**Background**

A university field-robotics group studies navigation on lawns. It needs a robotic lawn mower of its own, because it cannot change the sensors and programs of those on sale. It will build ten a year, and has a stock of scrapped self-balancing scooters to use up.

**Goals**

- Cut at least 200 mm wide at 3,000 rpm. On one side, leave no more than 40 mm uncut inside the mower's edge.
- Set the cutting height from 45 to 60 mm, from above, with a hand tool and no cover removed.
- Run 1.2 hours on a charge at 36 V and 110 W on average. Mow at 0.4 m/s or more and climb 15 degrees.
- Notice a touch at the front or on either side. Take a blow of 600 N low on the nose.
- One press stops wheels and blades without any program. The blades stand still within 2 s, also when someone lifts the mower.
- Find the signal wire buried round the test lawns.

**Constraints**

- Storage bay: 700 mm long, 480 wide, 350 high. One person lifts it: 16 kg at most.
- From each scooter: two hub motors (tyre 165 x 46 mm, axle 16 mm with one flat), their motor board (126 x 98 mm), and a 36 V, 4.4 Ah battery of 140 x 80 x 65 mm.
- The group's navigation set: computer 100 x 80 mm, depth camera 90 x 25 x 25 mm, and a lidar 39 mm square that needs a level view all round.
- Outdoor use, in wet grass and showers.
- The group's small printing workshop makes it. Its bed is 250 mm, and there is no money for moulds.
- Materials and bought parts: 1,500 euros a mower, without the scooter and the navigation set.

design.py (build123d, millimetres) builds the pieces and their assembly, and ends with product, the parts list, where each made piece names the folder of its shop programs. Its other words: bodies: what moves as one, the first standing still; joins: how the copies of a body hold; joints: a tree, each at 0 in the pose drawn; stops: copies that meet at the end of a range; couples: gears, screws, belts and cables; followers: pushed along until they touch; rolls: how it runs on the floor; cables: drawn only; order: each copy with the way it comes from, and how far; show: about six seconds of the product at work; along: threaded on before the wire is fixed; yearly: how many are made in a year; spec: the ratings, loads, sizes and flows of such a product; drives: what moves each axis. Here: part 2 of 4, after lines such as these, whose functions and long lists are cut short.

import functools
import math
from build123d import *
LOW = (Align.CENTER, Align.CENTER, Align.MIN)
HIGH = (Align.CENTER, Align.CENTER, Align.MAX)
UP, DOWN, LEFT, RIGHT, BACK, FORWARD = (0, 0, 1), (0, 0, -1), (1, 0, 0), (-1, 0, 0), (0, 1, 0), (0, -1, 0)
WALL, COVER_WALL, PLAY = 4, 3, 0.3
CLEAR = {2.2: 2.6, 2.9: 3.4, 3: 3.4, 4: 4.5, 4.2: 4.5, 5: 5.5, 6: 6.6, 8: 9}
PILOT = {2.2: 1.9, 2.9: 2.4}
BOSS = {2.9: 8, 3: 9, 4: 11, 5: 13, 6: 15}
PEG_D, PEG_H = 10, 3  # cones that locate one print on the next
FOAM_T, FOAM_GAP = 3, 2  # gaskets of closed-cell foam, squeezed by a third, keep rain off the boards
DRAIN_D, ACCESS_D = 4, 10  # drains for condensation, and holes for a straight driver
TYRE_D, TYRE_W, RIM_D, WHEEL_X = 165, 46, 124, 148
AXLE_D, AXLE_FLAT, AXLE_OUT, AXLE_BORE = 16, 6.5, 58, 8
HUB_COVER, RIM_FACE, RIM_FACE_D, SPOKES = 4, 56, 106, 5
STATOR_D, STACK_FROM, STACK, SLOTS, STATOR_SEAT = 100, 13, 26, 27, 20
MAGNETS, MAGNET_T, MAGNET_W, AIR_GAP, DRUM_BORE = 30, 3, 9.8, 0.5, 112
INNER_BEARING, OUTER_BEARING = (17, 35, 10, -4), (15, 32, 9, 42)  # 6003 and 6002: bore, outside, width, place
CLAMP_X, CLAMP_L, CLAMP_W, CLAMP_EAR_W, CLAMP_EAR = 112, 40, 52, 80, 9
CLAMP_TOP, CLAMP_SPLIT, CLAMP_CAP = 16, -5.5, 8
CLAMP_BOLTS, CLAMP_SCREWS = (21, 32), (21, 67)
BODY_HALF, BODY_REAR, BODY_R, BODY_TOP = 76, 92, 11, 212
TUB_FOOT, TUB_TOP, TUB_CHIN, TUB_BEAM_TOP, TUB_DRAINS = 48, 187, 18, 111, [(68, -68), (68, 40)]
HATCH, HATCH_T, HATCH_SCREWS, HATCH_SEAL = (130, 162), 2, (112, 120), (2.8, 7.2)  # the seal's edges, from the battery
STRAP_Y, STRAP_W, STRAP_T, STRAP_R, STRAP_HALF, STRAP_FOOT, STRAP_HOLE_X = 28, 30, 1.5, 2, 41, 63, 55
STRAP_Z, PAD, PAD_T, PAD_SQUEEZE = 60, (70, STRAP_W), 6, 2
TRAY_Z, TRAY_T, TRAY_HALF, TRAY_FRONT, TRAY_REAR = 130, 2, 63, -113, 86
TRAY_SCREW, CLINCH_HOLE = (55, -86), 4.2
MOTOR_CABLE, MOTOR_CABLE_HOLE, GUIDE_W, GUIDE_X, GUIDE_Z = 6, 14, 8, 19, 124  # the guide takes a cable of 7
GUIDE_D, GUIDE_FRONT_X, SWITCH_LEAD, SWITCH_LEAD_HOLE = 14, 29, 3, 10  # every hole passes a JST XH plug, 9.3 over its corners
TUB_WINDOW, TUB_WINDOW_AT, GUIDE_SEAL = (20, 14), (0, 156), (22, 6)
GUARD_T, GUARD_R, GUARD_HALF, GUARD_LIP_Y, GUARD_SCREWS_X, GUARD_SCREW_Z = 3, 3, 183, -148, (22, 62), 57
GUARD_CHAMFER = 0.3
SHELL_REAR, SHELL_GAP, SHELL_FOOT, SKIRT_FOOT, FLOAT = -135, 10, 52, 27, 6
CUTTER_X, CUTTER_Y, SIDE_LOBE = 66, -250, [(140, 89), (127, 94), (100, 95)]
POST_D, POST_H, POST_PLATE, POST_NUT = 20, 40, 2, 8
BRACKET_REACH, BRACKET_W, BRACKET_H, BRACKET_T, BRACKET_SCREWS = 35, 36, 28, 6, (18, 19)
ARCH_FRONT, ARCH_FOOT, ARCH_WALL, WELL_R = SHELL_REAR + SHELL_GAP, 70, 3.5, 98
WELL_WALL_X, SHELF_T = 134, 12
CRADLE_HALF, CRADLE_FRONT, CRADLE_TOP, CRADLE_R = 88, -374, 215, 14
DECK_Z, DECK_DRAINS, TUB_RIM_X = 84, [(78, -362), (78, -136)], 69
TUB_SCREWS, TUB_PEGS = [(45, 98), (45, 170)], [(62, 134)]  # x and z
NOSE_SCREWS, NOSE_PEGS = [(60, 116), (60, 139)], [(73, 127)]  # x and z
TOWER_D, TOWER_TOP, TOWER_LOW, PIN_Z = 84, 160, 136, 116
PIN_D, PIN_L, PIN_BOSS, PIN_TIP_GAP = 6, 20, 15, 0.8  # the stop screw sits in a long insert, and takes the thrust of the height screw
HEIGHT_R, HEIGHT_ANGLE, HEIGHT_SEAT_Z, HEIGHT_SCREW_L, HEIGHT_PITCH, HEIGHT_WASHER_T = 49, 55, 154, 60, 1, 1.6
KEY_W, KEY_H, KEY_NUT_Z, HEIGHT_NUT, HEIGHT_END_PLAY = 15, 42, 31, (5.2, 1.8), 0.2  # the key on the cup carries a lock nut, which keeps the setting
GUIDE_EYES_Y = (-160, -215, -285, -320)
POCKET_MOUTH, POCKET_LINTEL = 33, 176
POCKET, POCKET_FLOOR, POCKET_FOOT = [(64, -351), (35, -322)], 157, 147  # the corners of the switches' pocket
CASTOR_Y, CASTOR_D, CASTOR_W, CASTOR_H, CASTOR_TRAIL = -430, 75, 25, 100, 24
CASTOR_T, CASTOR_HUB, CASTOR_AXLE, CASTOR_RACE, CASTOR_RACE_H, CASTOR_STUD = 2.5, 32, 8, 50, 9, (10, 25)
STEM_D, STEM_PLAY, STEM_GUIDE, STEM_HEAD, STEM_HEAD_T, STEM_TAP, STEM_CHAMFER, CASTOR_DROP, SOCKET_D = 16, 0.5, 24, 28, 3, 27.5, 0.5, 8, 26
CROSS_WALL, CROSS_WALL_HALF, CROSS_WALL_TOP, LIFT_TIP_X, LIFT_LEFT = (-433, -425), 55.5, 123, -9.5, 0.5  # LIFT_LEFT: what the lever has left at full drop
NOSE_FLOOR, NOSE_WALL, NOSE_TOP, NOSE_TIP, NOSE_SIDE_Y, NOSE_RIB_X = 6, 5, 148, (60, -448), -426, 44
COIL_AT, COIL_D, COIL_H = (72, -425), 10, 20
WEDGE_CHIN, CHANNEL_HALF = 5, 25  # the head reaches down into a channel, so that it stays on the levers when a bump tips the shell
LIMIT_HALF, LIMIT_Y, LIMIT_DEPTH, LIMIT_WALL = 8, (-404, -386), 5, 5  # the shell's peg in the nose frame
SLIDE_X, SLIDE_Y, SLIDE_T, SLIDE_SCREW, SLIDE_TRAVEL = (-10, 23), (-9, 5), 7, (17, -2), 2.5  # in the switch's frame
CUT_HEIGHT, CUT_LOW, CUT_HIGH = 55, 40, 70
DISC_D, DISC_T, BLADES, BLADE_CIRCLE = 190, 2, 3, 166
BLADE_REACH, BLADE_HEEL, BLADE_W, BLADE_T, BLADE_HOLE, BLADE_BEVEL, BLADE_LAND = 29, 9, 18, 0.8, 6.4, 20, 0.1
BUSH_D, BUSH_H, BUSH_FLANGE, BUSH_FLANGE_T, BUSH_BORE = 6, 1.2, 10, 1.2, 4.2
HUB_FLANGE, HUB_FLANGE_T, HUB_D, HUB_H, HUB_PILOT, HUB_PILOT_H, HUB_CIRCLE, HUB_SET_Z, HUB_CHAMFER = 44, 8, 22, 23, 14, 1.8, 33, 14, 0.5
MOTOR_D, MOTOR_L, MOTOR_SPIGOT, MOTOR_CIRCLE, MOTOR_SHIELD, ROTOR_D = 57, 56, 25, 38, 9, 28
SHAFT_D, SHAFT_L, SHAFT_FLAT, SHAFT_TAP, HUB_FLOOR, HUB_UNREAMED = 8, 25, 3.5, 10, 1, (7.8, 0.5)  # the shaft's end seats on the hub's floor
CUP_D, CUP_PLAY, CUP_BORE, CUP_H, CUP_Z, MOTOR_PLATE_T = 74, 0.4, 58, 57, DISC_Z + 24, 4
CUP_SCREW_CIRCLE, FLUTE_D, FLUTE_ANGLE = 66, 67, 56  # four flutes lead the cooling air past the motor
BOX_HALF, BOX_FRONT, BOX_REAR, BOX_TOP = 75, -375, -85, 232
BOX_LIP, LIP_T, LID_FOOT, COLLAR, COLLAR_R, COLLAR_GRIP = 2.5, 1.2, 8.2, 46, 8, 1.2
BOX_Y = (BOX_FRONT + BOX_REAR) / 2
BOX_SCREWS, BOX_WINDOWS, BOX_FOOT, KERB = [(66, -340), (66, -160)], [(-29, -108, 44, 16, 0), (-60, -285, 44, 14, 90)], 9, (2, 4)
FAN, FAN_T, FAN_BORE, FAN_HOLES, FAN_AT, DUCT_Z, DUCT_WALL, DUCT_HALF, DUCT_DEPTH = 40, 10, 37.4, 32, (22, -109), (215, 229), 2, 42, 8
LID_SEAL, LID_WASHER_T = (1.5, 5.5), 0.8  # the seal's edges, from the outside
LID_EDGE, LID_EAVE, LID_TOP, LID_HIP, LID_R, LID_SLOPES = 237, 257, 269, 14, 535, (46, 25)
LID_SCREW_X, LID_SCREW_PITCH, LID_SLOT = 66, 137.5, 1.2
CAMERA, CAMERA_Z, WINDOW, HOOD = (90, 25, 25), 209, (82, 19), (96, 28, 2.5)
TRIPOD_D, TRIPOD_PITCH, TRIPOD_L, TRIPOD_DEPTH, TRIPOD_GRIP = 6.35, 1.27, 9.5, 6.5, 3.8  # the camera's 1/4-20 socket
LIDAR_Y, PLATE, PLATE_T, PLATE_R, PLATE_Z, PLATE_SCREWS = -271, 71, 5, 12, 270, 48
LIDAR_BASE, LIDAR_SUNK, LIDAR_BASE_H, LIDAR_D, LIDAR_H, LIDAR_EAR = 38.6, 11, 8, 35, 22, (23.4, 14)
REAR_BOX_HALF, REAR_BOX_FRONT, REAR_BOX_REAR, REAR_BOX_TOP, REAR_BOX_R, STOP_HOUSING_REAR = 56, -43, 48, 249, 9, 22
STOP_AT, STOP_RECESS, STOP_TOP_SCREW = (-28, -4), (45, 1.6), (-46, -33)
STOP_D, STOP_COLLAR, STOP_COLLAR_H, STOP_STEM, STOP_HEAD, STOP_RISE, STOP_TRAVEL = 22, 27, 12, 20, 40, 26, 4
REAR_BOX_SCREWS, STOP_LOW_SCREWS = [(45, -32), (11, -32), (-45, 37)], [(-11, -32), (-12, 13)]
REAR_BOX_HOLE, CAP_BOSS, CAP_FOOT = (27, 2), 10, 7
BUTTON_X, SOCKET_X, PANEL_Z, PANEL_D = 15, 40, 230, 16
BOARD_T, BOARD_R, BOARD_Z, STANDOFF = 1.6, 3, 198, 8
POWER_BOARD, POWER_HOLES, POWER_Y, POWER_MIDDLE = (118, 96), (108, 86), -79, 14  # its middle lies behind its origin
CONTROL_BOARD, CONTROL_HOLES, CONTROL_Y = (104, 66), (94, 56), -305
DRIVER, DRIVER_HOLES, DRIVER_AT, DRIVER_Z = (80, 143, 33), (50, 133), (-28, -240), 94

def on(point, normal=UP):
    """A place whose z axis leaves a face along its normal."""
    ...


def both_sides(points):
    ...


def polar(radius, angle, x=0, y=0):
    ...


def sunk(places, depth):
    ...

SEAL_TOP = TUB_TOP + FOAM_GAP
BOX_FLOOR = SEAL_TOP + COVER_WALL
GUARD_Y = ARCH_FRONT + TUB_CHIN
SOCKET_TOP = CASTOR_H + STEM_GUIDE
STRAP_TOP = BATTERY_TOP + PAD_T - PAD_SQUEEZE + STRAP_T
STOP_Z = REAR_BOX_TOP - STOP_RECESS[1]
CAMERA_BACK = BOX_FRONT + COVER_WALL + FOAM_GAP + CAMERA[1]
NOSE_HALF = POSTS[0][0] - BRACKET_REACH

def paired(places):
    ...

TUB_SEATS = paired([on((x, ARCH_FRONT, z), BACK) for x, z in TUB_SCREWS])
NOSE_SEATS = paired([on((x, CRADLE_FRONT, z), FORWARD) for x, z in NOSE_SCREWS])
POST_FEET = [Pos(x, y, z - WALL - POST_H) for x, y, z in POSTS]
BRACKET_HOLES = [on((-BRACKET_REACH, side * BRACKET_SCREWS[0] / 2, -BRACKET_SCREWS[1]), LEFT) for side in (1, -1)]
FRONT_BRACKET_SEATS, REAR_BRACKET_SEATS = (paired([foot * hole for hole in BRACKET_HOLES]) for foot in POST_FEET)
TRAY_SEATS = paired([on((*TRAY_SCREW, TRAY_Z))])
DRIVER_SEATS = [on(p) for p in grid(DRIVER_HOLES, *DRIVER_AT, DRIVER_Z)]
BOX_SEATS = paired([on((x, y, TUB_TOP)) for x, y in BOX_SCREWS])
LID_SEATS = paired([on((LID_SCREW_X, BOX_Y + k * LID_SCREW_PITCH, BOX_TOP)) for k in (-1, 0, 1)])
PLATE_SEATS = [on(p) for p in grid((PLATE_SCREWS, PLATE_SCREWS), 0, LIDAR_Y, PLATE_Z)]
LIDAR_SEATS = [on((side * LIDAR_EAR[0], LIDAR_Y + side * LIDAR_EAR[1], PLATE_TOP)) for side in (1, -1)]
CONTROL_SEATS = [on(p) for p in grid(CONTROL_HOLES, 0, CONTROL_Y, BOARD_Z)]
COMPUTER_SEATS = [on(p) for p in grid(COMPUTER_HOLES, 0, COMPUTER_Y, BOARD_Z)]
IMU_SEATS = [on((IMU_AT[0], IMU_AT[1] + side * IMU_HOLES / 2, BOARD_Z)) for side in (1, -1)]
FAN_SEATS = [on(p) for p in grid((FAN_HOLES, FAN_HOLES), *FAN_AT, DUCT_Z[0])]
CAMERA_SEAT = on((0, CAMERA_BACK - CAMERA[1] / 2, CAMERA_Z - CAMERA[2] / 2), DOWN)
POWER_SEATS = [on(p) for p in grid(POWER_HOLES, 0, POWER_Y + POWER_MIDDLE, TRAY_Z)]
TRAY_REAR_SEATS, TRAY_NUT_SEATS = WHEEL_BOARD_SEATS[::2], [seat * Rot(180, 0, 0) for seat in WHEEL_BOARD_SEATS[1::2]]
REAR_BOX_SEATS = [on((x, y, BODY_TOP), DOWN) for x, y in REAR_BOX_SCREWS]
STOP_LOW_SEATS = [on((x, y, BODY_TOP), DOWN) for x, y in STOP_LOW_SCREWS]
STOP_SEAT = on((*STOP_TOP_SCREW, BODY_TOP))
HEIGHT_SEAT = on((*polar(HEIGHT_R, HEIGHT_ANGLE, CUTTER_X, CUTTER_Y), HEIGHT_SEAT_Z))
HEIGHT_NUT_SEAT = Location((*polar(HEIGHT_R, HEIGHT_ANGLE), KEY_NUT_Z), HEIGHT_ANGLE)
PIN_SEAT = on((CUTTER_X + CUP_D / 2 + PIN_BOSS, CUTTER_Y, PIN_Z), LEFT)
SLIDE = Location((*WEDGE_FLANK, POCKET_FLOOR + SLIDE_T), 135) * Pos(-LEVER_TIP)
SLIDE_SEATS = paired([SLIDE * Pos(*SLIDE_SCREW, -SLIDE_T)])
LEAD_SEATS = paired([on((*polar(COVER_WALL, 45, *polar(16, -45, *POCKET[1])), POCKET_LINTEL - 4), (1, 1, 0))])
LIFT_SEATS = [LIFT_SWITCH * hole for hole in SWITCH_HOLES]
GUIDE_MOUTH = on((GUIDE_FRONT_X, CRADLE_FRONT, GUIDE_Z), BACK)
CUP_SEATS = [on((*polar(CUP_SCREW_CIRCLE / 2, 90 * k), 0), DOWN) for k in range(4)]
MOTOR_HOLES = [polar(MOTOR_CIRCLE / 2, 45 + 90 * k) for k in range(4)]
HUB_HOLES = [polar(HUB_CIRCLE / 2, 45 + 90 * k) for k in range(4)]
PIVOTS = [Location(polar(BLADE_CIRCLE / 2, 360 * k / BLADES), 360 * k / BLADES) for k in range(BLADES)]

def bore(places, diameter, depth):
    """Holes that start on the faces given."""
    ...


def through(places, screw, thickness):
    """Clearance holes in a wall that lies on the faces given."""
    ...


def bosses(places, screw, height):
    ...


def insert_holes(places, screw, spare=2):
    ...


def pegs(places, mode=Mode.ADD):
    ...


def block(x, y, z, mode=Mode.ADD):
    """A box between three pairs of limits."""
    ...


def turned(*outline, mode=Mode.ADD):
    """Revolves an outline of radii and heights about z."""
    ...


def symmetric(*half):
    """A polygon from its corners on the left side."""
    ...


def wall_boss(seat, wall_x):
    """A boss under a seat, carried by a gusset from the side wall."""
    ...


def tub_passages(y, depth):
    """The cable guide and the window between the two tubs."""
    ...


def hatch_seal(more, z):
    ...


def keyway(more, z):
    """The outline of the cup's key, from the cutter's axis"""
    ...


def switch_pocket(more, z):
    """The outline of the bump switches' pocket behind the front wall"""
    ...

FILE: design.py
def cutter_tower():
    """The guide of the motor cup, which bulges out of the tub's left wall"""
    radius = TOWER_D / 2
    with BuildPart() as tower:
        turned((0, DECK_Z), (radius, DECK_Z), (radius, TOWER_TOP), (radius - 19, TOWER_TOP + 19), (0, TOWER_TOP + 19))
        extrude(keyway(WALL, DECK_Z), HEIGHT_SEAT_Z - DECK_Z)
        block((-TOWER_D, CRADLE_HALF - WALL - CUTTER_X), (-TOWER_D, TOWER_D), (TOWER_LOW, BODY_TOP), Mode.SUBTRACT)
    return tower.part


def make_cutter_tub():
    floor, inner, rim = DECK_Z + WALL, CRADLE_HALF - WALL, TUB_RIM_X
    with BuildPart() as tub:
        with BuildSketch(Plane.YZ) as side:
            with Locations((CRADLE_FRONT, DECK_Z)):
                Rectangle(ARCH_FRONT - CRADLE_FRONT, CRADLE_TOP - DECK_Z, align=Align.MIN)
            fillet(side.vertices().group_by(Axis.X)[0].sort_by(Axis.Y)[-1], CRADLE_R)
        extrude(amount=CRADLE_HALF, both=True)
        fillet(tub.edges().filter_by(lambda e: abs(e.center().X) > BODY_HALF and e.center().Z > floor and e.center().Y < ARCH_FRONT - 1), BODY_R)
        block((-BODY_HALF, BODY_HALF), (CRADLE_FRONT, ARCH_FRONT), (TUB_TOP, CRADLE_TOP), Mode.SUBTRACT)
        with BuildPart(mode=Mode.SUBTRACT):
            with BuildSketch(Plane.XY.offset(floor)):
                with Locations((0, (CRADLE_FRONT + ARCH_FRONT) / 2)):
                    RectangleRounded(2 * inner, ARCH_FRONT - CRADLE_FRONT - 2 * WALL, BODY_R - WALL)
            extrude(amount=TUB_TOP)
            with BuildSketch(Plane.XZ):
                half = [(inner + 1, floor), (inner + 1, TUB_TOP - 4 - inner + rim), (rim, TUB_TOP - 3), (rim, TUB_TOP + 1)]
                Polygon(*half, *[(-x, z) for x, z in reversed(half)], align=None)
            extrude(amount=-CRADLE_FRONT, mode=Mode.INTERSECT)
        with Locations((CUTTER_X, CUTTER_Y)):
            add(cutter_tower())
        bosses([PIN_SEAT], PIN_D, PIN_BOSS)
        radius = (CUP_D + CUP_PLAY) / 2
        with Locations((CUTTER_X, CUTTER_Y, DECK_Z)):
            Cylinder(radius, TOWER_TOP - 3 - DECK_Z, align=LOW, mode=Mode.SUBTRACT)
            Cone(radius + 1, radius, 1, align=LOW, mode=Mode.SUBTRACT)
        with Locations((CUTTER_X, CUTTER_Y, TOWER_TOP - 3)):
            Cone(radius, radius - 18, 18, align=LOW, mode=Mode.SUBTRACT)
        extrude(Pos(CUTTER_X, CUTTER_Y) * keyway(CUP_PLAY / 2, DECK_Z), HEIGHT_SEAT_Z - WALL - DECK_Z, mode=Mode.SUBTRACT)
        bore([HEIGHT_SEAT], CLEAR[6], WALL)
        insert_holes([PIN_SEAT], PIN_D, 4)
        for seat in BOX_SEATS:
            wall_boss(seat, inner)
        bosses(DRIVER_SEATS, 4, DRIVER_Z - floor)
        insert_holes(BOX_SEATS + DRIVER_SEATS, 4)
        for screws, wall, way in ((TUB_SCREWS, ARCH_FRONT, -1), (NOSE_SCREWS, CRADLE_FRONT, 1)):  # ribs lead the pull of the screws into the deck
            for x in (screws[0][0], -screws[0][0]):
                block((x - BOSS[5] / 2, x + BOSS[5] / 2), (wall, wall + way * 11), (floor, TUB_TOP - 10))
        extrude(switch_pocket(COVER_WALL, POCKET_FOOT), TUB_TOP - POCKET_FOOT)
        extrude(switch_pocket(0, POCKET_FLOOR), TUB_TOP - POCKET_FLOOR, mode=Mode.SUBTRACT)
        block((-POCKET_MOUTH, POCKET_MOUTH), (CRADLE_FRONT, CRADLE_FRONT + WALL), (POCKET_FLOOR, POCKET_LINTEL), Mode.SUBTRACT)
        block((-CHANNEL_HALF, CHANNEL_HALF), (CRADLE_FRONT, POCKET[1][1]), (POCKET_FLOOR - WEDGE_CHIN, POCKET_FLOOR), Mode.SUBTRACT)
        with Locations(*paired([SLIDE * Pos(SLIDE_X[1] + PLAY + 1, sum(SLIDE_Y) / 2, -SLIDE_T)])):  # a fence keeps each slide square
            Box(2, SLIDE_Y[1] - SLIDE_Y[0], 1.5, align=LOW)
        insert_holes(SLIDE_SEATS, 3)
        bore(LEAD_SEATS, SWITCH_LEAD_HOLE, COVER_WALL + 1)
        bosses(REAR_BRACKET_SEATS, 5, 11)
        bore([on((x, y, floor)) for x, y in both_sides(DECK_DRAINS)], DRAIN_D, WALL)
        insert_holes(TUB_SEATS + NOSE_SEATS + REAR_BRACKET_SEATS, 5)
        sockets = paired([on((x, ARCH_FRONT, z), FORWARD) for x, z in TUB_PEGS] + [on((x, CRADLE_FRONT, z), BACK) for x, z in NOSE_PEGS])
        with Locations(*sockets):
            Cone(PEG_D, PEG_D / 2 - 1, PEG_H + 3, align=LOW)
        pegs(sockets, Mode.SUBTRACT)
        with Locations(*[(GUIDE_X, y, floor) for y in GUIDE_EYES_Y]):  # open forks, into which the leads are laid
            Box(GUIDE_W + 5, 6, GUIDE_Z + 9 - floor, align=LOW)
        block((GUIDE_X - GUIDE_W / 2, GUIDE_X + GUIDE_W / 2), (GUIDE_EYES_Y[-1] - 4, GUIDE_EYES_Y[0] + 4), (GUIDE_Z - GUIDE_W / 2, GUIDE_Z + 10), Mode.SUBTRACT)
        bore([GUIDE_MOUTH * Rot(180, 0, 0)], GUIDE_D, WALL + 1)
        tub_passages(ARCH_FRONT, WALL + 1)
    return tub.part


def make_nose_frame():
    """Carries the castor in a socket, the lift switch, the boundary coils and the front posts"""
    floor, wall, socket = CASTOR_H + NOSE_FLOOR, CRADLE_FRONT - NOSE_WALL, (STEM_D + STEM_PLAY) / 2
    with BuildPart() as frame:
        with BuildSketch(Plane.XY.offset(CASTOR_H)) as plan:
            symmetric((NOSE_HALF, CRADLE_FRONT), (NOSE_HALF, NOSE_SIDE_Y), NOSE_TIP)
            fillet(plan.vertices().group_by(Axis.Y)[0], 6)
        extrude(amount=NOSE_FLOOR)
        block((-BODY_HALF - 6, BODY_HALF + 6), (wall, CRADLE_FRONT), (floor, NOSE_TOP))
        block((-CROSS_WALL_HALF, CROSS_WALL_HALF), CROSS_WALL, (floor, CROSS_WALL_TOP))
        for side in (1, -1):
            block((side * (NOSE_HALF - 12), side * NOSE_HALF), (NOSE_SIDE_Y, CRADLE_FRONT), (floor, POST_FEET[0].position.Z))
            with BuildSketch(Plane.YZ.offset(side * NOSE_RIB_X)):
                Polygon((wall, floor), (wall, NOSE_TOP), (CROSS_WALL[1], CROSS_WALL_TOP), (CROSS_WALL[1], floor), align=None)
            extrude(amount=WALL / 2, both=True)
        half, front = LIMIT_HALF + FLOAT, LIMIT_Y[0] - FLOAT  # the pocket stops the shell's peg forward and sideways
        block((-half - LIMIT_WALL, half + LIMIT_WALL), (front - LIMIT_WALL, wall), (floor, NOSE_TOP))
        block((-half, half), (front, wall), (NOSE_TOP - LIMIT_DEPTH - 3, NOSE_TOP), Mode.SUBTRACT)
        block((-SOCKET_D / 4, SOCKET_D / 4), (CASTOR_Y, front), (floor, CROSS_WALL_TOP))
        with Locations((0, CASTOR_Y, CASTOR_H)):
            Cylinder(SOCKET_D / 2, STEM_GUIDE, align=LOW)
            Cylinder(socket, STEM_GUIDE, align=LOW, mode=Mode.SUBTRACT)
            Cone(socket + 0.6, socket, 0.6, align=LOW, mode=Mode.SUBTRACT)
        block((-SOCKET_D, LIFT_TIP_X + 2), (NOSE_TIP[1], CROSS_WALL[0]), (SOCKET_TOP - 2, SOCKET_TOP), Mode.SUBTRACT)  # room for the lever's tip
        bore(LIFT_SEATS, PILOT[2.2], CROSS_WALL[1] - CROSS_WALL[0])
        with Locations(*both_sides([(*COIL_AT, floor)])):
            Cylinder(COIL_D / 2 + COVER_WALL, 14, align=LOW)
            Cylinder(COIL_D / 2 + 0.1, 14, align=LOW, mode=Mode.SUBTRACT)
        bore([on((x, y, floor)) for x, y in both_sides([(GUIDE_FRONT_X, CROSS_WALL[1] + 5)])], DRAIN_D, NOSE_FLOOR)
        through(NOSE_SEATS, 5, NOSE_WALL)
        pegs(paired([on((x, CRADLE_FRONT, z), BACK) for x, z in NOSE_PEGS]))
        insert_holes(FRONT_BRACKET_SEATS, 5)
        bore([GUIDE_MOUTH], GUIDE_D, NOSE_WALL)
        bore([GUIDE_MOUTH], GUIDE_SEAL[0] + PLAY, FOAM_GAP)
    return frame.part


def make_castor_stem():
    """Slides in the nose frame: when the mower is lifted it drops until its head lands, and the head opens the lift switch"""
    neck, top, edge = STEM_GUIDE + CASTOR_DROP, STEM_GUIDE + CASTOR_DROP + STEM_HEAD_T, STEM_CHAMFER
    with BuildPart() as stem:
        turned((0, 0), (STEM_D / 2 - edge, 0), (STEM_D / 2, edge), (STEM_D / 2, neck), (STEM_HEAD / 2, neck), (STEM_HEAD / 2, top), (0, top))
        thread_r, core_r = CASTOR_STUD[0] / 2, CASTOR_STUD[0] / 2 - 0.75
        turned((0, 0), (thread_r, 0), (thread_r, STEM_TAP), (core_r, STEM_TAP), (core_r, STEM_TAP + 2.5), (0, STEM_TAP + 5), mode=Mode.SUBTRACT)
    return stem.part


def make_post_bracket():
    """The origin lies under the post"""
    wall, half = -BRACKET_REACH, BRACKET_W / 2
    with BuildPart() as bracket:
        with BuildSketch():
            Circle(POST_D / 2 + 1)
            with Locations((wall, 0)):
                Rectangle(20, BRACKET_W, align=(Align.MIN, Align.CENTER))
            make_hull()
        extrude(amount=-BRACKET_T)
        block((wall, wall + NOSE_WALL), (-half, half), (-BRACKET_H, 0))
        for side in (1, -1):
            with BuildSketch(Plane.XZ.offset(side * (half - COVER_WALL / 2))):
                Polygon((wall, -BRACKET_H), (wall + NOSE_WALL, -BRACKET_H), (wall + 20, -BRACKET_T), (wall, -BRACKET_T), align=None)
            extrude(amount=COVER_WALL / 2, both=True)
        through(BRACKET_HOLES, 5, NOSE_WALL)
        Hole(CLEAR[5] / 2)
    return bracket.part


# ---------------------------------------------------------------- Boxes


def box_outline(inset, z):
    with BuildSketch(Plane.XY.offset(z)) as outline:
        with Locations((0, BOX_Y)):
            Rectangle(2 * (BOX_HALF - inset), BOX_REAR - BOX_FRONT - 2 * inset)
    return outline.sketch


def air_duct(inset):
    """Leads outside air from the grille in the rear wall to the top of the fan"""
    (x, y), z, rear = FAN_AT, (DUCT_Z[0] + inset, DUCT_Z[1] - inset), BOX_REAR - COVER_WALL
    with BuildPart() as duct:
        block((inset - DUCT_HALF, DUCT_HALF - inset), (rear - DUCT_DEPTH + inset, rear), z)
        block((x - FAN / 2 - DUCT_WALL + inset, x + FAN / 2 + DUCT_WALL - inset), (y - FAN / 2 - DUCT_WALL + inset, rear), z)
    return duct.part

def make_electronics_box():
    with BuildPart() as box:  # sintered in nylon, since it is longer than the filament printer
        extrude(box_outline(0, SEAL_TOP), BOX_TOP - SEAL_TOP)
        with Locations(*BOX_SEATS):  # feet set the squeeze of the rim gasket
            Cylinder(BOX_FOOT / 2, FOAM_GAP, align=LOW)
        extrude(box_outline(COVER_WALL - LIP_T, BOX_TOP), BOX_LIP)  # a lip that the lid laps over
        extrude(box_outline(COVER_WALL, BOX_FLOOR), BOX_TOP, mode=Mode.SUBTRACT)
        with Locations(*LID_SEATS):
            Cylinder(6.5, BOX_TOP - BOX_FLOOR, align=HIGH)
        insert_holes(LID_SEATS, 3)
        front = Plane((0, BOX_FRONT, CAMERA_Z), LEFT, FORWARD)
        with BuildSketch(front):  # a hood keeps rain off the camera
            SlotOverall(*HOOD[:2])
            split(bisect_by=Plane.XZ.offset(WINDOW[1] / 4), keep=Keep.BOTTOM)
        extrude(amount=HOOD[2])
        fillet(box.edges().group_by(Axis.Y)[0].filter_by(lambda e: e.center().Z > CAMERA_Z - WINDOW[1] / 4 + 0.1), 2)
        with BuildSketch(front):
            SlotOverall(*WINDOW)
        extrude(amount=COVER_WALL + 0.2, both=True, mode=Mode.SUBTRACT)
        block((-35, 35), (CAMERA_BACK, CAMERA_BACK + COVER_WALL), (BOX_FLOOR, CAMERA_Z + 8))
        block((-35, 35), (BOX_FRONT + COVER_WALL + FOAM_T + PLAY, CAMERA_BACK), (BOX_FLOOR, CAMERA_Z - CAMERA[2] / 2))
        with Locations(CAMERA_SEAT * Pos(0, 0, CAMERA_SEAT.position.Z - SEAL_TOP)):
            CounterBoreHole(TRIPOD_D / 2 + PLAY, 6.5, CAMERA_SEAT.position.Z - SEAL_TOP - TRIPOD_GRIP, CAMERA[2] / 2)
        add(air_duct(0))
        add(air_duct(DUCT_WALL), mode=Mode.SUBTRACT)
        bore([on((*FAN_AT, DUCT_Z[0]), DOWN)], FAN_BORE, DUCT_WALL)
        with Locations(*FAN_SEATS):
            Cylinder(3.8, DUCT_Z[1] - DUCT_Z[0], align=LOW)
        through(FAN_SEATS, 4.2, DUCT_Z[1] - DUCT_Z[0])
        sill = DUCT_Z[0] + DUCT_WALL  # the grille lies under a hood that is open below
        block((-DUCT_HALF, DUCT_HALF), (BOX_REAR, BOX_REAR + DUCT_DEPTH), (sill, DUCT_Z[1]))
        block((DUCT_WALL - DUCT_HALF, DUCT_HALF - DUCT_WALL), (BOX_REAR, BOX_REAR + DUCT_DEPTH - DUCT_WALL), (sill, DUCT_Z[1] - DUCT_WALL), Mode.SUBTRACT)
        with Locations((0, BOX_REAR - COVER_WALL / 2, sill + 1)):
            with GridLocations(4, 0, 20, 1):
                Box(2.5, COVER_WALL, DUCT_Z[1] - DUCT_WALL - sill - 1, align=LOW, mode=Mode.SUBTRACT)
        bosses(CONTROL_SEATS + COMPUTER_SEATS + IMU_SEATS, 2.9, BOARD_Z - BOX_FLOOR)
        bore(CONTROL_SEATS, PILOT[2.9], 7)
        bore(COMPUTER_SEATS + IMU_SEATS, PILOT[2.2], 6)
        through(BOX_SEATS, 4, BOX_FLOOR - TUB_TOP)
        for more, mode in ((2 * KERB[0], Mode.ADD), (0, Mode.SUBTRACT)):  # leads and cooling air go down through windows with kerbs
            with BuildSketch(Plane.XY.offset(SEAL_TOP)):
                for x, y, length, width, turn in BOX_WINDOWS:
                    with Locations((x, y)):
                        SlotOverall(length + more, width + more, rotation=turn)
            extrude(amount=COVER_WALL + KERB[1], mode=mode)
    return box.part


def lid_skin(inset):
    """A hipped roof that is arched lengthwise."""
    axis = Axis((0, BOX_Y, LID_EAVE - LID_R), LEFT)
    half = [(BOX_HALF - inset, TUB_TOP), (BOX_HALF - inset, LID_EAVE - 0.5 * inset), (BOX_HALF - LID_HIP - 0.4 * inset, LID_TOP - inset)]
    ends = []
    for y, way, slope in zip((BOX_FRONT, BOX_REAR), (1, -1), LID_SLOPES):
        foot = (y + way * inset, LID_EDGE - 0.5 * inset)
        ends.append([(foot[0], BOX_TOP - inset), foot, (foot[0] + way * 60, foot[1] + 60 * math.tan(math.radians(slope)))])
    with BuildPart() as skin:
        with BuildSketch(Plane.XZ.offset(-BOX_Y), mode=Mode.PRIVATE) as section:
            Polygon(*half, *[(-x, z) for x, z in reversed(half)], align=None)
            fillet(section.vertices().group_by(Axis.Y)[-1], 12 - inset)
        revolve(section.sketch.rotate(axis, -25), axis, 50)
        with BuildSketch(Plane.YZ):
            Polygon(*ends[0], *reversed(ends[1]), align=None)
        extrude(amount=2 * BOX_HALF, both=True, mode=Mode.INTERSECT)
    return skin.part


def make_lid():
    with BuildPart() as lid:  # sintered in nylon, since it is longer than the filament printer
        add(lid_skin(0))
        add(lid_skin(COVER_WALL), mode=Mode.SUBTRACT)
        with BuildPart():
            with Locations(*LID_SEATS):
                Cylinder(6.5, LID_TOP - BOX_TOP, align=LOW)
            with BuildSketch(Plane.XY.offset(BOX_TOP + BOX_LIP + FOAM_GAP)):  # a ledge for the gasket
                add(box_outline(0, 0))
                add(box_outline(LID_SEAL[1] + PLAY, 0), mode=Mode.SUBTRACT)
            extrude(amount=FOAM_GAP)
            add(lid_skin(1), mode=Mode.INTERSECT)
        with BuildSketch(Plane.XY.offset(BOX_TOP)):  # a rebate for the box's lip
            with Locations((0, BOX_Y)):
                Rectangle(2 * (BOX_HALF - LIP_T), BOX_REAR - BOX_FRONT - 2 * LIP_T)
            with Locations(*[(seat.position.X, seat.position.Y) for seat in LID_SEATS]):
                Circle(LID_FOOT / 2, mode=Mode.SUBTRACT)
        extrude(amount=BOX_LIP + FOAM_GAP, mode=Mode.SUBTRACT)
        for z, width in ((BOX_TOP, CLEAR[3]), (BOX_TOP + WALL, 6.2)):  # slots take up the shrinkage of the long prints
            with BuildSketch(Plane.XY.offset(z)):
                with Locations(*[(seat.position.X, seat.position.Y) for seat in LID_SEATS]):
                    SlotCenterToCenter(LID_SLOT, width, rotation=90)
            extrude(amount=LID_TOP - BOX_TOP, mode=Mode.SUBTRACT)
        with BuildSketch(Plane.XY.offset(PLATE_Z)):  # a level seat for the lidar plate
            with Locations((0, LIDAR_Y)):
                RectangleRounded(PLATE - 10, PLATE - 10, PLATE_R - 5)
        extrude(amount=-11)
        insert_holes(PLATE_SEATS, 3)
        for size, radius, depth in ((LIDAR_BASE + 1.4, 4.7, 12), (COLLAR + PLAY, COLLAR_R, FOAM_GAP)):  # for the lidar and its gasket
            with BuildSketch(Plane.XY.offset(PLATE_Z)):
                with Locations((0, LIDAR_Y)):
                    RectangleRounded(size, size, radius)
            extrude(amount=-depth, mode=Mode.SUBTRACT)
    return lid.part


def make_lidar_plate():
    with BuildPart() as plate:
        with BuildSketch(Plane.XY.offset(PLATE_Z)):
            with Locations((0, LIDAR_Y)):
                RectangleRounded(PLATE, PLATE, PLATE_R)
        extrude(amount=PLATE_T)
        fillet(plate.edges().group_by(Axis.Z)[-1], 1)
        with Locations((0, LIDAR_Y, PLATE_Z)):
            Box(LIDAR_BASE + 2 * PLAY, LIDAR_BASE + 2 * PLAY, PLATE_T, align=LOW, mode=Mode.SUBTRACT)
        with Locations(*sunk(PLATE_SEATS, -PLATE_T)):
            CounterBoreHole(CLEAR[3] / 2, 3.1, 3)
        bore(LIDAR_SEATS, PILOT[2.2], PLATE_T)
    return plate.part


def rear_box_outline(inset):
    with BuildSketch() as outline:
        with Locations((0, (REAR_BOX_FRONT + REAR_BOX_REAR) / 2)):
            Rectangle(2 * (REAR_BOX_HALF - inset), REAR_BOX_REAR - REAR_BOX_FRONT - 2 * inset)
        fillet(outline.vertices().group_by(Axis.Y)[0], REAR_BOX_R - inset)
    return outline.sketch


def stop_corner(more):
    """The corner of the rear box that the stop housing takes."""
    with BuildSketch() as corner:
        with Locations((more, STOP_HOUSING_REAR + more)):
            RectangleRounded(100, 100, 14 + more, align=Align.MAX)
    return corner.sketch


def cap_seal(inset, z):
    """Where the gasket lies under both caps; the feet of their bosses pass through it"""
    with BuildSketch(Plane.XY.offset(z)) as seal:
        add(rear_box_outline(inset))
        with Locations(*REAR_BOX_SCREWS, *STOP_LOW_SCREWS, STOP_TOP_SCREW):
            Circle(CAP_FOOT / 2, mode=Mode.SUBTRACT)
    return seal.sketch


def white_cap(side, mode, roof):
    """One of the two caps on the rear cover; they part along the stop corner."""
    with BuildPart() as cap:
        for inset, top, how in ((0, REAR_BOX_TOP, Mode.ADD), (COVER_WALL, REAR_BOX_TOP - roof, Mode.SUBTRACT)):
            with BuildSketch(Plane.XY.offset(BODY_TOP)):
                add(rear_box_outline(inset))
                add(stop_corner(side * (PLAY + inset)), mode=mode)
            extrude(amount=top - BODY_TOP, mode=how)
        chamfer(cap.edges().group_by(Axis.Z)[-1], 0.6)
    return cap.part


def make_rear_box():
    with BuildPart() as box:
        add(white_cap(1, Mode.SUBTRACT, COVER_WALL))
        with Locations(*REAR_BOX_SEATS):
            Cylinder(CAP_BOSS / 2, REAR_BOX_TOP - BODY_TOP - 1, align=HIGH)
        extrude(cap_seal(LIP_T, BODY_TOP), FOAM_GAP, mode=Mode.SUBTRACT)
        bore(REAR_BOX_SEATS, PILOT[2.9], 11)
        bore([on((x, REAR_BOX_REAR, PANEL_Z), BACK) for x in (BUTTON_X, SOCKET_X)], PANEL_D + PLAY, COVER_WALL)
    return box.part


def make_stop_housing():
    with BuildPart() as housing:
        add(white_cap(-1, Mode.INTERSECT, WALL + STOP_RECESS[1]))
        with Locations(*STOP_LOW_SEATS, STOP_SEAT * Rot(180, 0, 0)):
            Cylinder(CAP_BOSS / 2, REAR_BOX_TOP - BODY_TOP - 1, align=HIGH)
        extrude(cap_seal(LIP_T, BODY_TOP), FOAM_GAP, mode=Mode.SUBTRACT)
        bore(STOP_LOW_SEATS, PILOT[2.9], 11)
        with Locations((*STOP_TOP_SCREW, REAR_BOX_TOP)):
            CounterBoreHole(CLEAR[3] / 2, 3.1, REAR_BOX_TOP - BODY_TOP - WALL - FOAM_GAP)
        with Locations((*STOP_AT, REAR_BOX_TOP)):
            Cone(STOP_RECESS[0] / 2 - STOP_RECESS[1], STOP_RECESS[0] / 2, STOP_RECESS[1], align=HIGH, mode=Mode.SUBTRACT)
            Hole((STOP_D + PLAY) / 2, 10)
        with Locations(Location((*STOP_AT, STOP_Z), 150)):  # the dish drains behind the button
            Box(STOP_RECESS[0], 3, STOP_RECESS[1], align=(Align.MIN, Align.CENTER, Align.MIN), mode=Mode.SUBTRACT)
    return housing.part


# ---------------------------------------------------------------- Cutter, clamps and sheet pieces


def flutes():
    """Four sectors round the motor, between the screws of its plate"""
    with BuildSketch() as sectors:
        for k in range(4):
            ways = [45 + 90 * k + side * FLUTE_ANGLE / 2 for side in (-1, 0, 1)]
            Polygon((0, 0), *[polar(FLUTE_D, way) for way in ways], align=None)
        Circle(FLUTE_D / 2, mode=Mode.INTERSECT)
        Circle(MOTOR_D / 2, mode=Mode.SUBTRACT)
    return sectors.sketch


def make_motor_cup():
    """Stands on the motor plate and slides in the tower. Its key takes the motor's torque and hangs on the height screw;
    the ends of its groove set the lowest and the highest cut"""
    pin = PIN_Z - CUP_Z - MOTOR_PLATE_T
    with BuildPart() as cup:
        Cylinder(CUP_D / 2, CUP_H, align=LOW)
        chamfer(cup.edges().group_by(Axis.Z)[-1], 0.8)
        extrude(keyway(0, 0), KEY_H)
        bore([on((0, 0, CUP_H))], CUP_BORE, CUP_H)
        extrude(flutes(), CUP_H, dir=UP, mode=Mode.SUBTRACT)
        insert_holes(CUP_SEATS, 3)
        bore([on((*polar(HEIGHT_R, HEIGHT_ANGLE), KEY_H))], CLEAR[6], KEY_H)
        with BuildSketch(Plane(HEIGHT_NUT_SEAT)):  # the nut goes in from the key's end
            with Locations((0, 0), (5, 0)):
                RegularPolygon(5 + PLAY / 2, 6, major_radius=False)
        extrude(amount=sum(HEIGHT_NUT) + 0.2, mode=Mode.SUBTRACT)
        with BuildSketch(Plane.YZ.offset(CUP_D / 2)):
            with Locations((0, pin + CUT_HEIGHT - (CUT_LOW + CUT_HIGH) / 2)):
                SlotCenterToCenter(CUT_HIGH - CUT_LOW - CUP_PLAY, PIN_D + CUP_PLAY, rotation=90)
        extrude(amount=PIN_BOSS - PIN_L - PIN_TIP_GAP, mode=Mode.SUBTRACT)
    return cup.part


def make_motor_plate():
    """The motor's face is screwed on z = 0 and gives its heat to the disc's wind; cooling air and water leave by the windows"""
    with BuildPart() as plate:
        with BuildSketch():
            Circle(CUP_D / 2 - PLAY)
            Circle((MOTOR_SPIGOT + PLAY) / 2, mode=Mode.SUBTRACT)  # the hub runs up into this hole, which keeps grass out
            add(flutes(), mode=Mode.SUBTRACT)
            with Locations(*MOTOR_HOLES):
                Circle(CLEAR[4] / 2, mode=Mode.SUBTRACT)
            with PolarLocations(CUP_SCREW_CIRCLE / 2, 4):
                Circle(CLEAR[3] / 2, mode=Mode.SUBTRACT)
        extrude(amount=-MOTOR_PLATE_T)
    return plate.part


def guard_outline(half):
    """The guard from its middle to half, stepped to the rear tub's chin and the wheel arches"""
    chin, well, foot = DECK_Z - TUB_CHIN - 0.5, DECK_Z - 0.5, ARCH_FOOT - 0.5
    with BuildSketch() as outline:
        symmetric((half, SKIRT_FOOT), (half, foot), (WELL_WALL_X - 0.5, foot), (WELL_WALL_X - 0.5, well), (BODY_HALF + 0.5, well), (BODY_HALF + 0.5, chin))
        with Locations(*both_sides([(x, GUARD_SCREW_Z) for x in GUARD_SCREWS_X])):
            Circle(CLEAR[4] / 2, mode=Mode.SUBTRACT)
    return outline.sketch


def make_blade_guard():
    """Closes the cutting chamber behind, as low as the skirt; its lips reach forward inside the shell"""
    with BuildPart() as guard:
        for inset, mode in ((0, Mode.ADD), (GUARD_T, Mode.SUBTRACT)):
            with BuildSketch(Plane.XY.offset(SKIRT_FOOT)) as plan:
                symmetric((GUARD_HALF - inset, GUARD_LIP_Y), (GUARD_HALF - inset, GUARD_Y - inset))
                fillet(plan.vertices().group_by(Axis.Y)[-1], GUARD_R + GUARD_T - inset)
            extrude(amount=DECK_Z - SKIRT_FOOT, mode=mode)
        extrude(Plane.XZ * guard_outline(GUARD_HALF + 1), -GUARD_LIP_Y + 1, dir=FORWARD, mode=Mode.INTERSECT)
        handled = guard.edges().filter_by(lambda e: e.center().Z < SKIRT_FOOT + PLAY or e.center().Y < GUARD_Y - GUARD_R - GUARD_T - PLAY)
        chamfer(handled, GUARD_CHAMFER)  # a hand meets the foot and the lips
    return guard.part


def make_cutter_hub():
    """The disc seats on z = 0. An end screw draws the floor of the bore against the shaft; the set screw on the flat takes the torque"""
    rough, left = HUB_UNREAMED[0] / 2, HUB_FLOOR + HUB_UNREAMED[1]
    with BuildPart() as hub:
        turned((CLEAR[4] / 2, -HUB_PILOT_H), (HUB_PILOT / 2, -HUB_PILOT_H), (HUB_PILOT / 2, 0), (HUB_FLANGE / 2, 0), (HUB_FLANGE / 2, HUB_FLANGE_T),
               (HUB_D / 2, HUB_FLANGE_T), (HUB_D / 2, HUB_H), (SHAFT_D / 2, HUB_H), (SHAFT_D / 2, left), (rough, left), (rough, HUB_FLOOR), (CLEAR[4] / 2, HUB_FLOOR))
        rims = hub.edges().filter_by(GeomType.CIRCLE).filter_by(lambda e: e.radius > CLEAR[4] / 2 + 0.1)
        chamfer([e for e in rims if e.radius > HUB_D / 2 + 1 or not -0.1 < e.center().Z < HUB_FLANGE_T + 0.1], HUB_CHAMFER)
        bore([on((x, y, HUB_FLANGE_T)) for x, y in HUB_HOLES], 4, HUB_FLANGE_T)
        bore([on((HUB_D / 2, 0, HUB_SET_Z), LEFT)], 4, HUB_D / 2)
    return hub.part


def make_cutter_disc():
    with BuildPart() as disc:
        with BuildSketch():
            Circle(DISC_D / 2)
            Circle((HUB_PILOT + 0.2) / 2, mode=Mode.SUBTRACT)
            with Locations(*HUB_HOLES, *PIVOTS):
                Circle(CLEAR[4] / 2, mode=Mode.SUBTRACT)
        extrude(amount=DISC_T)
    return disc.part


def make_blade():
    """Pivots about the origin; both long edges are ground, so that it cuts either way round"""
    run = (BLADE_T - BLADE_LAND) / math.tan(math.radians(BLADE_BEVEL))
    with BuildPart() as blade:
        with BuildSketch(Plane.YZ.offset(-BLADE_HEEL)):
            half = [(BLADE_W / 2, 0), (BLADE_W / 2, BLADE_LAND), (BLADE_W / 2 - run, BLADE_T)]
            Polygon(*half, *[(-y, z) for y, z in reversed(half)], align=None)
        extrude(amount=BLADE_HEEL + BLADE_REACH)
        Hole(BLADE_HOLE / 2)
    return blade.part


def make_blade_bush():
    """The shoulder on which a blade swings; its end bears on the disc at z = 0"""
    with BuildPart() as bush:
        Cylinder(BUSH_D / 2, BUSH_H, align=HIGH)
        with Locations((0, 0, -BUSH_H)):
            Cylinder(BUSH_FLANGE / 2, BUSH_FLANGE_T, align=HIGH)
        Hole(BUSH_BORE / 2)
    return bush.part


def make_axle_block():
    """The axle of 16 lies along x through the origin"""
    with BuildPart() as clamp:
        block((-CLAMP_L / 2, CLAMP_L / 2), (-CLAMP_W / 2, CLAMP_W / 2), (CLAMP_SPLIT, CLAMP_TOP))
        block((-CLAMP_L / 2, CLAMP_L / 2), (-CLAMP_EAR_W / 2, CLAMP_EAR_W / 2), (CLAMP_TOP - CLAMP_EAR, CLAMP_TOP))
        with BuildSketch(Plane.YZ):
            with Locations((0, -AXLE_D / 2)):
                SlotCenterToCenter(AXLE_D, AXLE_D, rotation=90)
        extrude(amount=CLAMP_L, both=True, mode=Mode.SUBTRACT)
        with Locations((0, 0, CLAMP_TOP)):
            with GridLocations(*CLAMP_BOLTS, 2, 2):
                Hole(8 / 2)
            with GridLocations(*CLAMP_SCREWS, 2, 2):
                Hole(CLEAR[5] / 2)
    return clamp.part


def make_axle_cap():
    """Presses on the axle's flat, which takes the motor's torque; its bolts are drawn to 4 N m"""
    with BuildPart() as cap:
        with BuildSketch():
            RectangleRounded(CLAMP_L + 2, CLAMP_W + 2, 3)
            with GridLocations(*CLAMP_BOLTS, 2, 2):
                Circle(CLEAR[8] / 2, mode=Mode.SUBTRACT)
        extrude(amount=CLAMP_CAP)
    return cap.part


def make_battery_strap():
    """Its feet stand on z = 0"""
    top, side = STRAP_TOP - STRAP_Z, STRAP_HALF + STRAP_T
    with BuildPart() as strap:
        with BuildSketch(Plane.XZ) as section:
            outer = [(STRAP_FOOT, 0), (STRAP_FOOT, STRAP_T), (side, STRAP_T), (side, top)]
            inner = [(STRAP_HALF, top - STRAP_T), (STRAP_HALF, 0)]
            Polygon(*outer, *[(-x, z) for x, z in reversed(outer)], *[(-x, z) for x, z in reversed(inner)], *inner, align=None)
            for corners, radius in (((outer[2], inner[0]), STRAP_R), ((outer[3], inner[1]), STRAP_R + STRAP_T)):
                fillet(section.vertices().filter_by(lambda v: any(math.dist((abs(v.X), v.Y), c) < 0.01 for c in corners)), radius)
        extrude(amount=STRAP_W / 2, both=True)
        with GridLocations(2 * STRAP_HOLE_X, 0, 2, 1):
            Hole(CLEAR[4] / 2)
    return strap.part


def make_battery_pad():
    with BuildPart() as pad:
        with BuildSketch():
            RectangleRounded(*PAD, 2)
        extrude(amount=PAD_T)
    return pad.part


def make_battery_hatch():
    """Carries the battery, and presses it up into the pad"""
    with BuildPart() as hatch:
        with BuildSketch():
            RectangleRounded(*HATCH, 8)
            with GridLocations(*HATCH_SCREWS, 2, 2):
                Circle(CLEAR[4] / 2, mode=Mode.SUBTRACT)
        extrude(amount=HATCH_T)
    return hatch.part


def make_lidar_gasket():
    """Hugs the lidar's base, between the plate and the lid"""
    with BuildPart() as gasket:
        with BuildSketch():
            RectangleRounded(COLLAR, COLLAR, COLLAR_R)
            RectangleRounded(LIDAR_BASE - 2 * COLLAR_GRIP, LIDAR_BASE - 2 * COLLAR_GRIP, 4 - COLLAR_GRIP, mode=Mode.SUBTRACT)
        extrude(amount=FOAM_T)
    return gasket.part


def make_camera_gasket():
    with BuildPart() as gasket:
        with BuildSketch():
            SlotOverall(CAMERA[0], CAMERA[2])
            SlotOverall(*WINDOW, mode=Mode.SUBTRACT)
        extrude(amount=FOAM_T)
    return gasket.part


def make_guide_gasket():
    """Is slit, and hugs the leads where they leave the cutter tub for the nose"""
    with BuildPart() as gasket:
        with BuildSketch():
            Circle(GUIDE_SEAL[0] / 2)
            Circle(GUIDE_SEAL[1] / 2, mode=Mode.SUBTRACT)
            Rectangle(0.5, GUIDE_SEAL[0], align=(Align.CENTER, Align.MAX), mode=Mode.SUBTRACT)
        extrude(amount=FOAM_T)
    return gasket.part


def make_rim_gasket():
    """Lies on both tubs, across their joint and round the switches' pocket, under the electronics box and the rear cover"""
    with BuildPart() as gasket:
        with BuildSketch() as frame:
            symmetric((BODY_HALF - PLAY, CRADLE_FRONT), (BODY_HALF - PLAY, BODY_REAR))
            fillet(frame.vertices().group_by(Axis.Y)[-1], BODY_R)
            for half, front, rear in ((TUB_RIM_X, POCKET[1][1] + COVER_WALL + 1, ARCH_FRONT - WALL), (BODY_HALF - WALL, ARCH_FRONT + WALL, BODY_REAR - WALL)):
                with Locations((0, (front + rear) / 2)):
                    RectangleRounded(2 * half, rear - front, BODY_R - WALL, mode=Mode.SUBTRACT)
            add(switch_pocket(0, 0), mode=Mode.SUBTRACT)
            with Locations(*both_sides(BOX_SCREWS)):
                Circle(BOX_FOOT / 2 + PLAY, mode=Mode.SUBTRACT)
        extrude(amount=FOAM_T)
    return gasket.part


def make_lid_gasket():
    """Lies in the lid, and the box's lip presses into it"""
    with BuildPart() as gasket:
        with BuildSketch():
            add(box_outline(LID_SEAL[0], 0))
            add(box_outline(LID_SEAL[1], 0), mode=Mode.SUBTRACT)
            with Locations(*[(seat.position.X, seat.position.Y) for seat in LID_SEATS]):
                Circle(LID_FOOT / 2 + 0.1, mode=Mode.SUBTRACT)
        extrude(amount=FOAM_T)
    return gasket.part


def make_hatch_gasket():
    with BuildPart() as gasket:
        extrude(hatch_seal(0, 0), FOAM_T)
    return gasket.part


def make_cover_gasket():
    """An arch that closes the gap between the rear cover and the electronics box"""
    height = BODY_TOP - TUB_TOP - FOAM_T
    with BuildPart() as gasket:
        with BuildSketch():
            RectangleRounded(2 * BOX_HALF, 2 * (height - 1), BODY_R - 1)
            RectangleRounded(2 * (BOX_HALF - 5), 2 * (height - 6), BODY_R - 6, mode=Mode.SUBTRACT)
            split(bisect_by=Plane.XZ, keep=Keep.BOTTOM)
        extrude(amount=FOAM_T)
    return gasket.part


def make_rear_box_gasket():
    """Lies under the walls of both white caps and the seam between them"""
    with BuildPart() as gasket:
        with BuildSketch():
            add(cap_seal(LIP_T + PLAY, 0))
            with Locations(STOP_AT, REAR_BOX_HOLE):
                Circle(STOP_D / 2 + 2, mode=Mode.SUBTRACT)
        extrude(amount=FOAM_T)
    return gasket.part


def make_board_tray():
    """Carries both power boards and spreads the wheel board's heat"""
    with BuildPart() as tray:
        with BuildSketch(Plane.XY.offset(TRAY_Z)) as plan:
            with Locations((0, (TRAY_FRONT + TRAY_REAR) / 2)):
                Rectangle(2 * TRAY_HALF, TRAY_REAR - TRAY_FRONT)
            fillet(plan.vertices(), 3)
        extrude(amount=TRAY_T)
        through(TRAY_SEATS, 4, TRAY_T)
        through(TRAY_REAR_SEATS, 3, TRAY_T)
        with Locations(*POWER_SEATS, *TRAY_NUT_SEATS):
            Hole(CLINCH_HOLE / 2)
    return tray.part


def bare_board(size, holes, hole=3.2, middle=0):
    with BuildPart() as board:
        with BuildSketch():
            with Locations((0, middle)):
                RectangleRounded(*size, BOARD_R)
                with GridLocations(*holes, 2, 2):
                    Circle(hole / 2, mode=Mode.SUBTRACT)
        extrude(amount=BOARD_T)
    return board.part


def make_power_board():
    return bare_board(POWER_BOARD, POWER_HOLES, middle=POWER_MIDDLE)


def make_controller_board():
    return bare_board(CONTROL_BOARD, CONTROL_HOLES)


# ---------------------------------------------------------------- Bought: hub motor, axis along z from its inner cover, its inside

MAGNET_R = STATOR_D / 2 + AIR_GAP
TYRE_FROM = HUB_COVER - 1
TYRE_TO = TYRE_FROM + TYRE_W


def make_hub_motor_axle():
    (inner, _, width, start), (outer, _, length, place) = INNER_BEARING, OUTER_BEARING
    with BuildPart() as axle:
        turned((AXLE_BORE / 2, -AXLE_OUT), (AXLE_D / 2 - 0.5, -AXLE_OUT), (AXLE_D / 2, 0.5 - AXLE_OUT), (AXLE_D / 2, start - 6), (inner / 2, start - 6),
               (inner / 2, start + width), (STATOR_SEAT / 2, start + width), (STATOR_SEAT / 2, place), (outer / 2, place), (outer / 2, place + length),
               (0, place + length), (0, STACK_FROM), (AXLE_BORE / 2, STACK_FROM))
        block((-AXLE_D, AXLE_D), (-AXLE_D, -AXLE_FLAT), (-AXLE_OUT, start - 8), Mode.SUBTRACT)
        bore([on((0, STATOR_SEAT / 2, STACK_FROM - 4), BACK)], 6, STATOR_SEAT / 2)
    return axle.part


def make_hub_motor_stator():
    with BuildPart() as stator:
        with BuildSketch(Plane.XY.offset(STACK_FROM)):
            Circle(STATOR_D / 2)
            Circle(STATOR_D / 2 - 2, mode=Mode.SUBTRACT)
            with PolarLocations(STATOR_D / 2, SLOTS, 180 / SLOTS):
                Rectangle(6, 2, mode=Mode.SUBTRACT)
            with PolarLocations(STATOR_D / 2 - 10, SLOTS):
                Rectangle(18, 4)
            Circle(STATOR_D / 2 - 17)
            Circle(STATOR_SEAT / 2, mode=Mode.SUBTRACT)
            with PolarLocations(20, 6):
                Circle(6, mode=Mode.SUBTRACT)
        extrude(amount=STACK)
    return stator.part


def make_hub_motor_winding():
    with BuildPart() as winding:
        with PolarLocations(STATOR_D / 2 - 9.6, SLOTS):
            with Locations((0, 0, STACK_FROM + STACK / 2)):
                Box(13.5, 7.6, STACK + 7)
                Box(14, 4.6, STACK + 0.6, mode=Mode.SUBTRACT)
        turned((31, STACK_FROM - 2), (35, STACK_FROM - 2), (35, STACK_FROM), (31, STACK_FROM))
    return winding.part


def make_hub_motor_hall_board():
    with BuildPart() as board:
        with BuildSketch(Plane.XY.offset(STACK_FROM - 4.7)):
            SlotArc(CenterArc((0, 0), STATOR_D / 2 - 9, 60, 60), 13)
        extrude(amount=1.2)
        with PolarLocations(STATOR_D / 2 - 5, 3, 63, 80):
            with Locations((0, 0, STACK_FROM - 4.7)):
                Box(3, 4, 1.5, align=HIGH)
    return board.part


def make_hub_motor_magnets():
    with BuildPart() as ring:
        with BuildSketch(Plane.XY.offset(STACK_FROM)):
            Circle(DRUM_BORE / 2)
            Circle(MAGNET_R + MAGNET_T - 0.2, mode=Mode.SUBTRACT)
            with PolarLocations(MAGNET_R + MAGNET_T / 2, MAGNETS):
                Rectangle(MAGNET_T, MAGNET_W)
        extrude(amount=STACK)
    return ring.part


def make_hub_motor_drum():
    _, outside, width, place = OUTER_BEARING
    with BuildPart() as drum:
        turned((DRUM_BORE / 2, HUB_COVER), (RIM_D / 2, HUB_COVER), (RIM_D / 2, TYRE_TO + 2), (RIM_FACE_D / 2, RIM_FACE), (0, RIM_FACE), (0, place + width + 1.5),
               (outside / 2 - 2, place + width + 1.5), (outside / 2 - 2, place + width), (outside / 2, place + width), (outside / 2, place),
               (outside / 2 + 4, place), (outside / 2 + 6, place + width), (RIM_FACE_D / 2 - 3, place + width), (DRUM_BORE / 2, TYRE_TO - 2))
    return drum.part


def make_hub_motor_trim():
    with BuildPart() as trim:
        with BuildSketch(Plane.XY.offset(RIM_FACE)):
            Circle(RIM_FACE_D / 2 - 1)
            with PolarLocations(RIM_FACE_D / 3, SPOKES):
                Trapezoid(38, 24, 65, rotation=90, mode=Mode.SUBTRACT)
        extrude(amount=1.5)
    return trim.part


def make_hub_motor_cover():
    inner, outside, width, start = INNER_BEARING
    with BuildPart() as cover:
        turned((inner / 2 + 0.5, start - 3), (outside / 2 + 2, start - 3), (outside / 2 + 12, 0), (RIM_D / 2, 0), (RIM_D / 2, HUB_COVER), (DRUM_BORE / 2, HUB_COVER),
               (DRUM_BORE / 2, HUB_COVER + 2), (DRUM_BORE / 2 - 3, HUB_COVER + 2), (DRUM_BORE / 2 - 3, HUB_COVER - 1), (outside / 2 + 4, HUB_COVER - 1),
               (outside / 2 + 4, start + width), (outside / 2, start + width), (outside / 2, start), (outside / 2 - 2, start), (outside / 2 - 2, start - 1), (inner / 2 + 0.5, start - 1))
        with PolarLocations((RIM_D + DRUM_BORE) / 4 - 0.5, 6):  # the heads of its screws
            Cylinder(3, 1.5, align=HIGH)
    return cover.part

def make_tyre():
    radius = TYRE_D / 2
    with BuildPart() as tyre:
        turned((RIM_D / 2, TYRE_FROM), (radius, TYRE_FROM), (radius, TYRE_TO), (RIM_D / 2, TYRE_TO))
        fillet(tyre.edges().filter_by(GeomType.CIRCLE).filter_by(lambda e: e.radius > radius - 1), 12)
        for z in (TYRE_FROM + TYRE_W * k / 10 for k in (2.5, 4, 6, 7.5)):
            turned((radius - 2, z - 0.8), (radius + 1, z - 0.8), (radius + 1, z + 0.8), (radius - 2, z + 0.8), mode=Mode.SUBTRACT)
    return tyre.part


def make_bearing_ring(bearing, outer):
    inside, outside, width, place = bearing
    race = inside + 0.32 * (outside - inside)
    with BuildPart() as ring:
        with BuildSketch(Plane.XY.offset(place)):
            Circle((outside if outer else race) / 2)
            Circle((race + 0.1 if outer else inside) / 2, mode=Mode.SUBTRACT)
        extrude(amount=width)
    return ring.part


# ---------------------------------------------------------------- Bought: cutter motor, shaft down from its face at z = 0

MOTOR_BEARINGS = [(SHAFT_D, 22, 7, 1), (SHAFT_D, 22, 7, MOTOR_L - MOTOR_SHIELD)]


def make_cutter_motor_case():
    shaft, room = SHAFT_D / 2 + 0.5, MOTOR_D / 2 - 2
    with BuildPart() as case:
        (_, seat, width, low), (*_, high) = MOTOR_BEARINGS
        turned((shaft, -2), (MOTOR_SPIGOT / 2, -2), (MOTOR_SPIGOT / 2, 0), (MOTOR_D / 2, 0), (MOTOR_D / 2, MOTOR_L), (0, MOTOR_L), (0, high + width + 0.5),
               (seat / 2, high + width + 0.5), (seat / 2, high), (room, high), (room, MOTOR_SHIELD), (seat / 2, MOTOR_SHIELD), (seat / 2, low - 0.5), (shaft, low - 0.5))
        bore([on((x, y, 0), DOWN) for x, y in MOTOR_HOLES], 4, MOTOR_SHIELD - 1)
    return case.part


def make_cutter_motor_stator():
    with BuildPart() as stator:
        with BuildSketch(Plane.XY.offset(MOTOR_SHIELD + 3)):
            Circle(MOTOR_D / 2 - 2)
            Circle(ROTOR_D / 2 + AIR_GAP, mode=Mode.SUBTRACT)
            with PolarLocations(ROTOR_D / 2 + 6, 6):
                Circle(4, mode=Mode.SUBTRACT)
        extrude(amount=MOTOR_L - 2 * MOTOR_SHIELD - 6)
    return stator.part


def make_cutter_motor_rotor():
    with BuildPart() as rotor:
        with Locations((0, 0, -SHAFT_L)):
            Cylinder(SHAFT_D / 2 - 0.01, SHAFT_L + MOTOR_L - 2, align=LOW)
        chamfer(rotor.edges().group_by(Axis.Z)[0], 0.7)
        bore([on((0, 0, -SHAFT_L), DOWN)], 4, SHAFT_TAP)
        block((SHAFT_FLAT, SHAFT_D), (-SHAFT_D, SHAFT_D), (-SHAFT_L, -6), Mode.SUBTRACT)
        with Locations((0, 0, MOTOR_L / 2)):
            Cylinder(ROTOR_D / 2, MOTOR_L - 2 * MOTOR_SHIELD - 6)
    return rotor.part


# ---------------------------------------------------------------- Bought: castor, shoulder on z = 0, wheel trailing toward +y

CASTOR_AXIS = (0, CASTOR_TRAIL, CASTOR_D / 2 - CASTOR_H)


def make_castor_head():
    with BuildPart() as head:
        with BuildSketch():
            RegularPolygon(15, 6, major_radius=False)
        extrude(amount=-CASTOR_T)
        Cylinder(CASTOR_STUD[0] / 2, CASTOR_STUD[1], align=LOW)
        crown_z = -2 * CASTOR_T - CASTOR_RACE_H - 0.2
        turned((0, -CASTOR_T), (18, -CASTOR_T), (23, -CASTOR_T - 4), (5, -CASTOR_T - 4), (5, crown_z), (7.4, crown_z), (5, crown_z - 2.4), (0, crown_z - 2.4))
    return head.part


def make_castor_fork():
    top = -CASTOR_T - CASTOR_RACE_H
    with BuildPart() as fork:
        with BuildSketch(Plane.XZ):
            with Locations((0, top - CASTOR_H)):
                RectangleRounded(CASTOR_HUB + 2 * CASTOR_T, 2 * CASTOR_H, 2.5 * CASTOR_T)
                RectangleRounded(CASTOR_HUB, 2 * CASTOR_H - 2 * CASTOR_T, 1.5 * CASTOR_T, mode=Mode.SUBTRACT)
        extrude(amount=CASTOR_D, both=True)
        with BuildSketch(Plane.YZ):
            with Locations(CASTOR_AXIS[1:]):
                Circle(1.3 * CASTOR_AXLE)
            with Locations((0, top - CASTOR_RACE_H / 2)):
                Rectangle(CASTOR_RACE, CASTOR_RACE_H)
            make_hull()
        extrude(amount=CASTOR_D, both=True, mode=Mode.INTERSECT)
        with Locations((0, 0, top)):
            Cone(CASTOR_RACE / 2, 23, 4.9, align=LOW)
            Cylinder(5.1, 3 * CASTOR_RACE_H, mode=Mode.SUBTRACT)
        with Locations(on(CASTOR_AXIS, LEFT)):
            Cylinder(CASTOR_AXLE / 2, CASTOR_HUB + 2 * CASTOR_T)
        for side in (1, -1):
            with BuildSketch(Plane(Vector(CASTOR_AXIS) + (side * (CASTOR_HUB / 2 + CASTOR_T), 0, 0), BACK, (side, 0, 0))):
                RegularPolygon(6.5, 6, major_radius=False)
            extrude(amount=5.2)
    return fork.part


def make_castor_wheel():
    with BuildPart() as wheel:
        with Locations(on(CASTOR_AXIS, LEFT)):
            Cylinder(CASTOR_D / 2, CASTOR_W)
        fillet(wheel.edges().filter_by(GeomType.CIRCLE), 4)
        with Locations(on(CASTOR_AXIS, LEFT)):
            with Locations((0, 0, CASTOR_W / 2), (0, 0, -CASTOR_W / 2)):
                Cylinder(CASTOR_D / 3, 0.6 * CASTOR_W, mode=Mode.SUBTRACT)
            Cylinder(9, CASTOR_HUB - 0.4)
            Cylinder(CASTOR_AXLE / 2 + 0.1, CASTOR_HUB, mode=Mode.SUBTRACT)
    return wheel.part
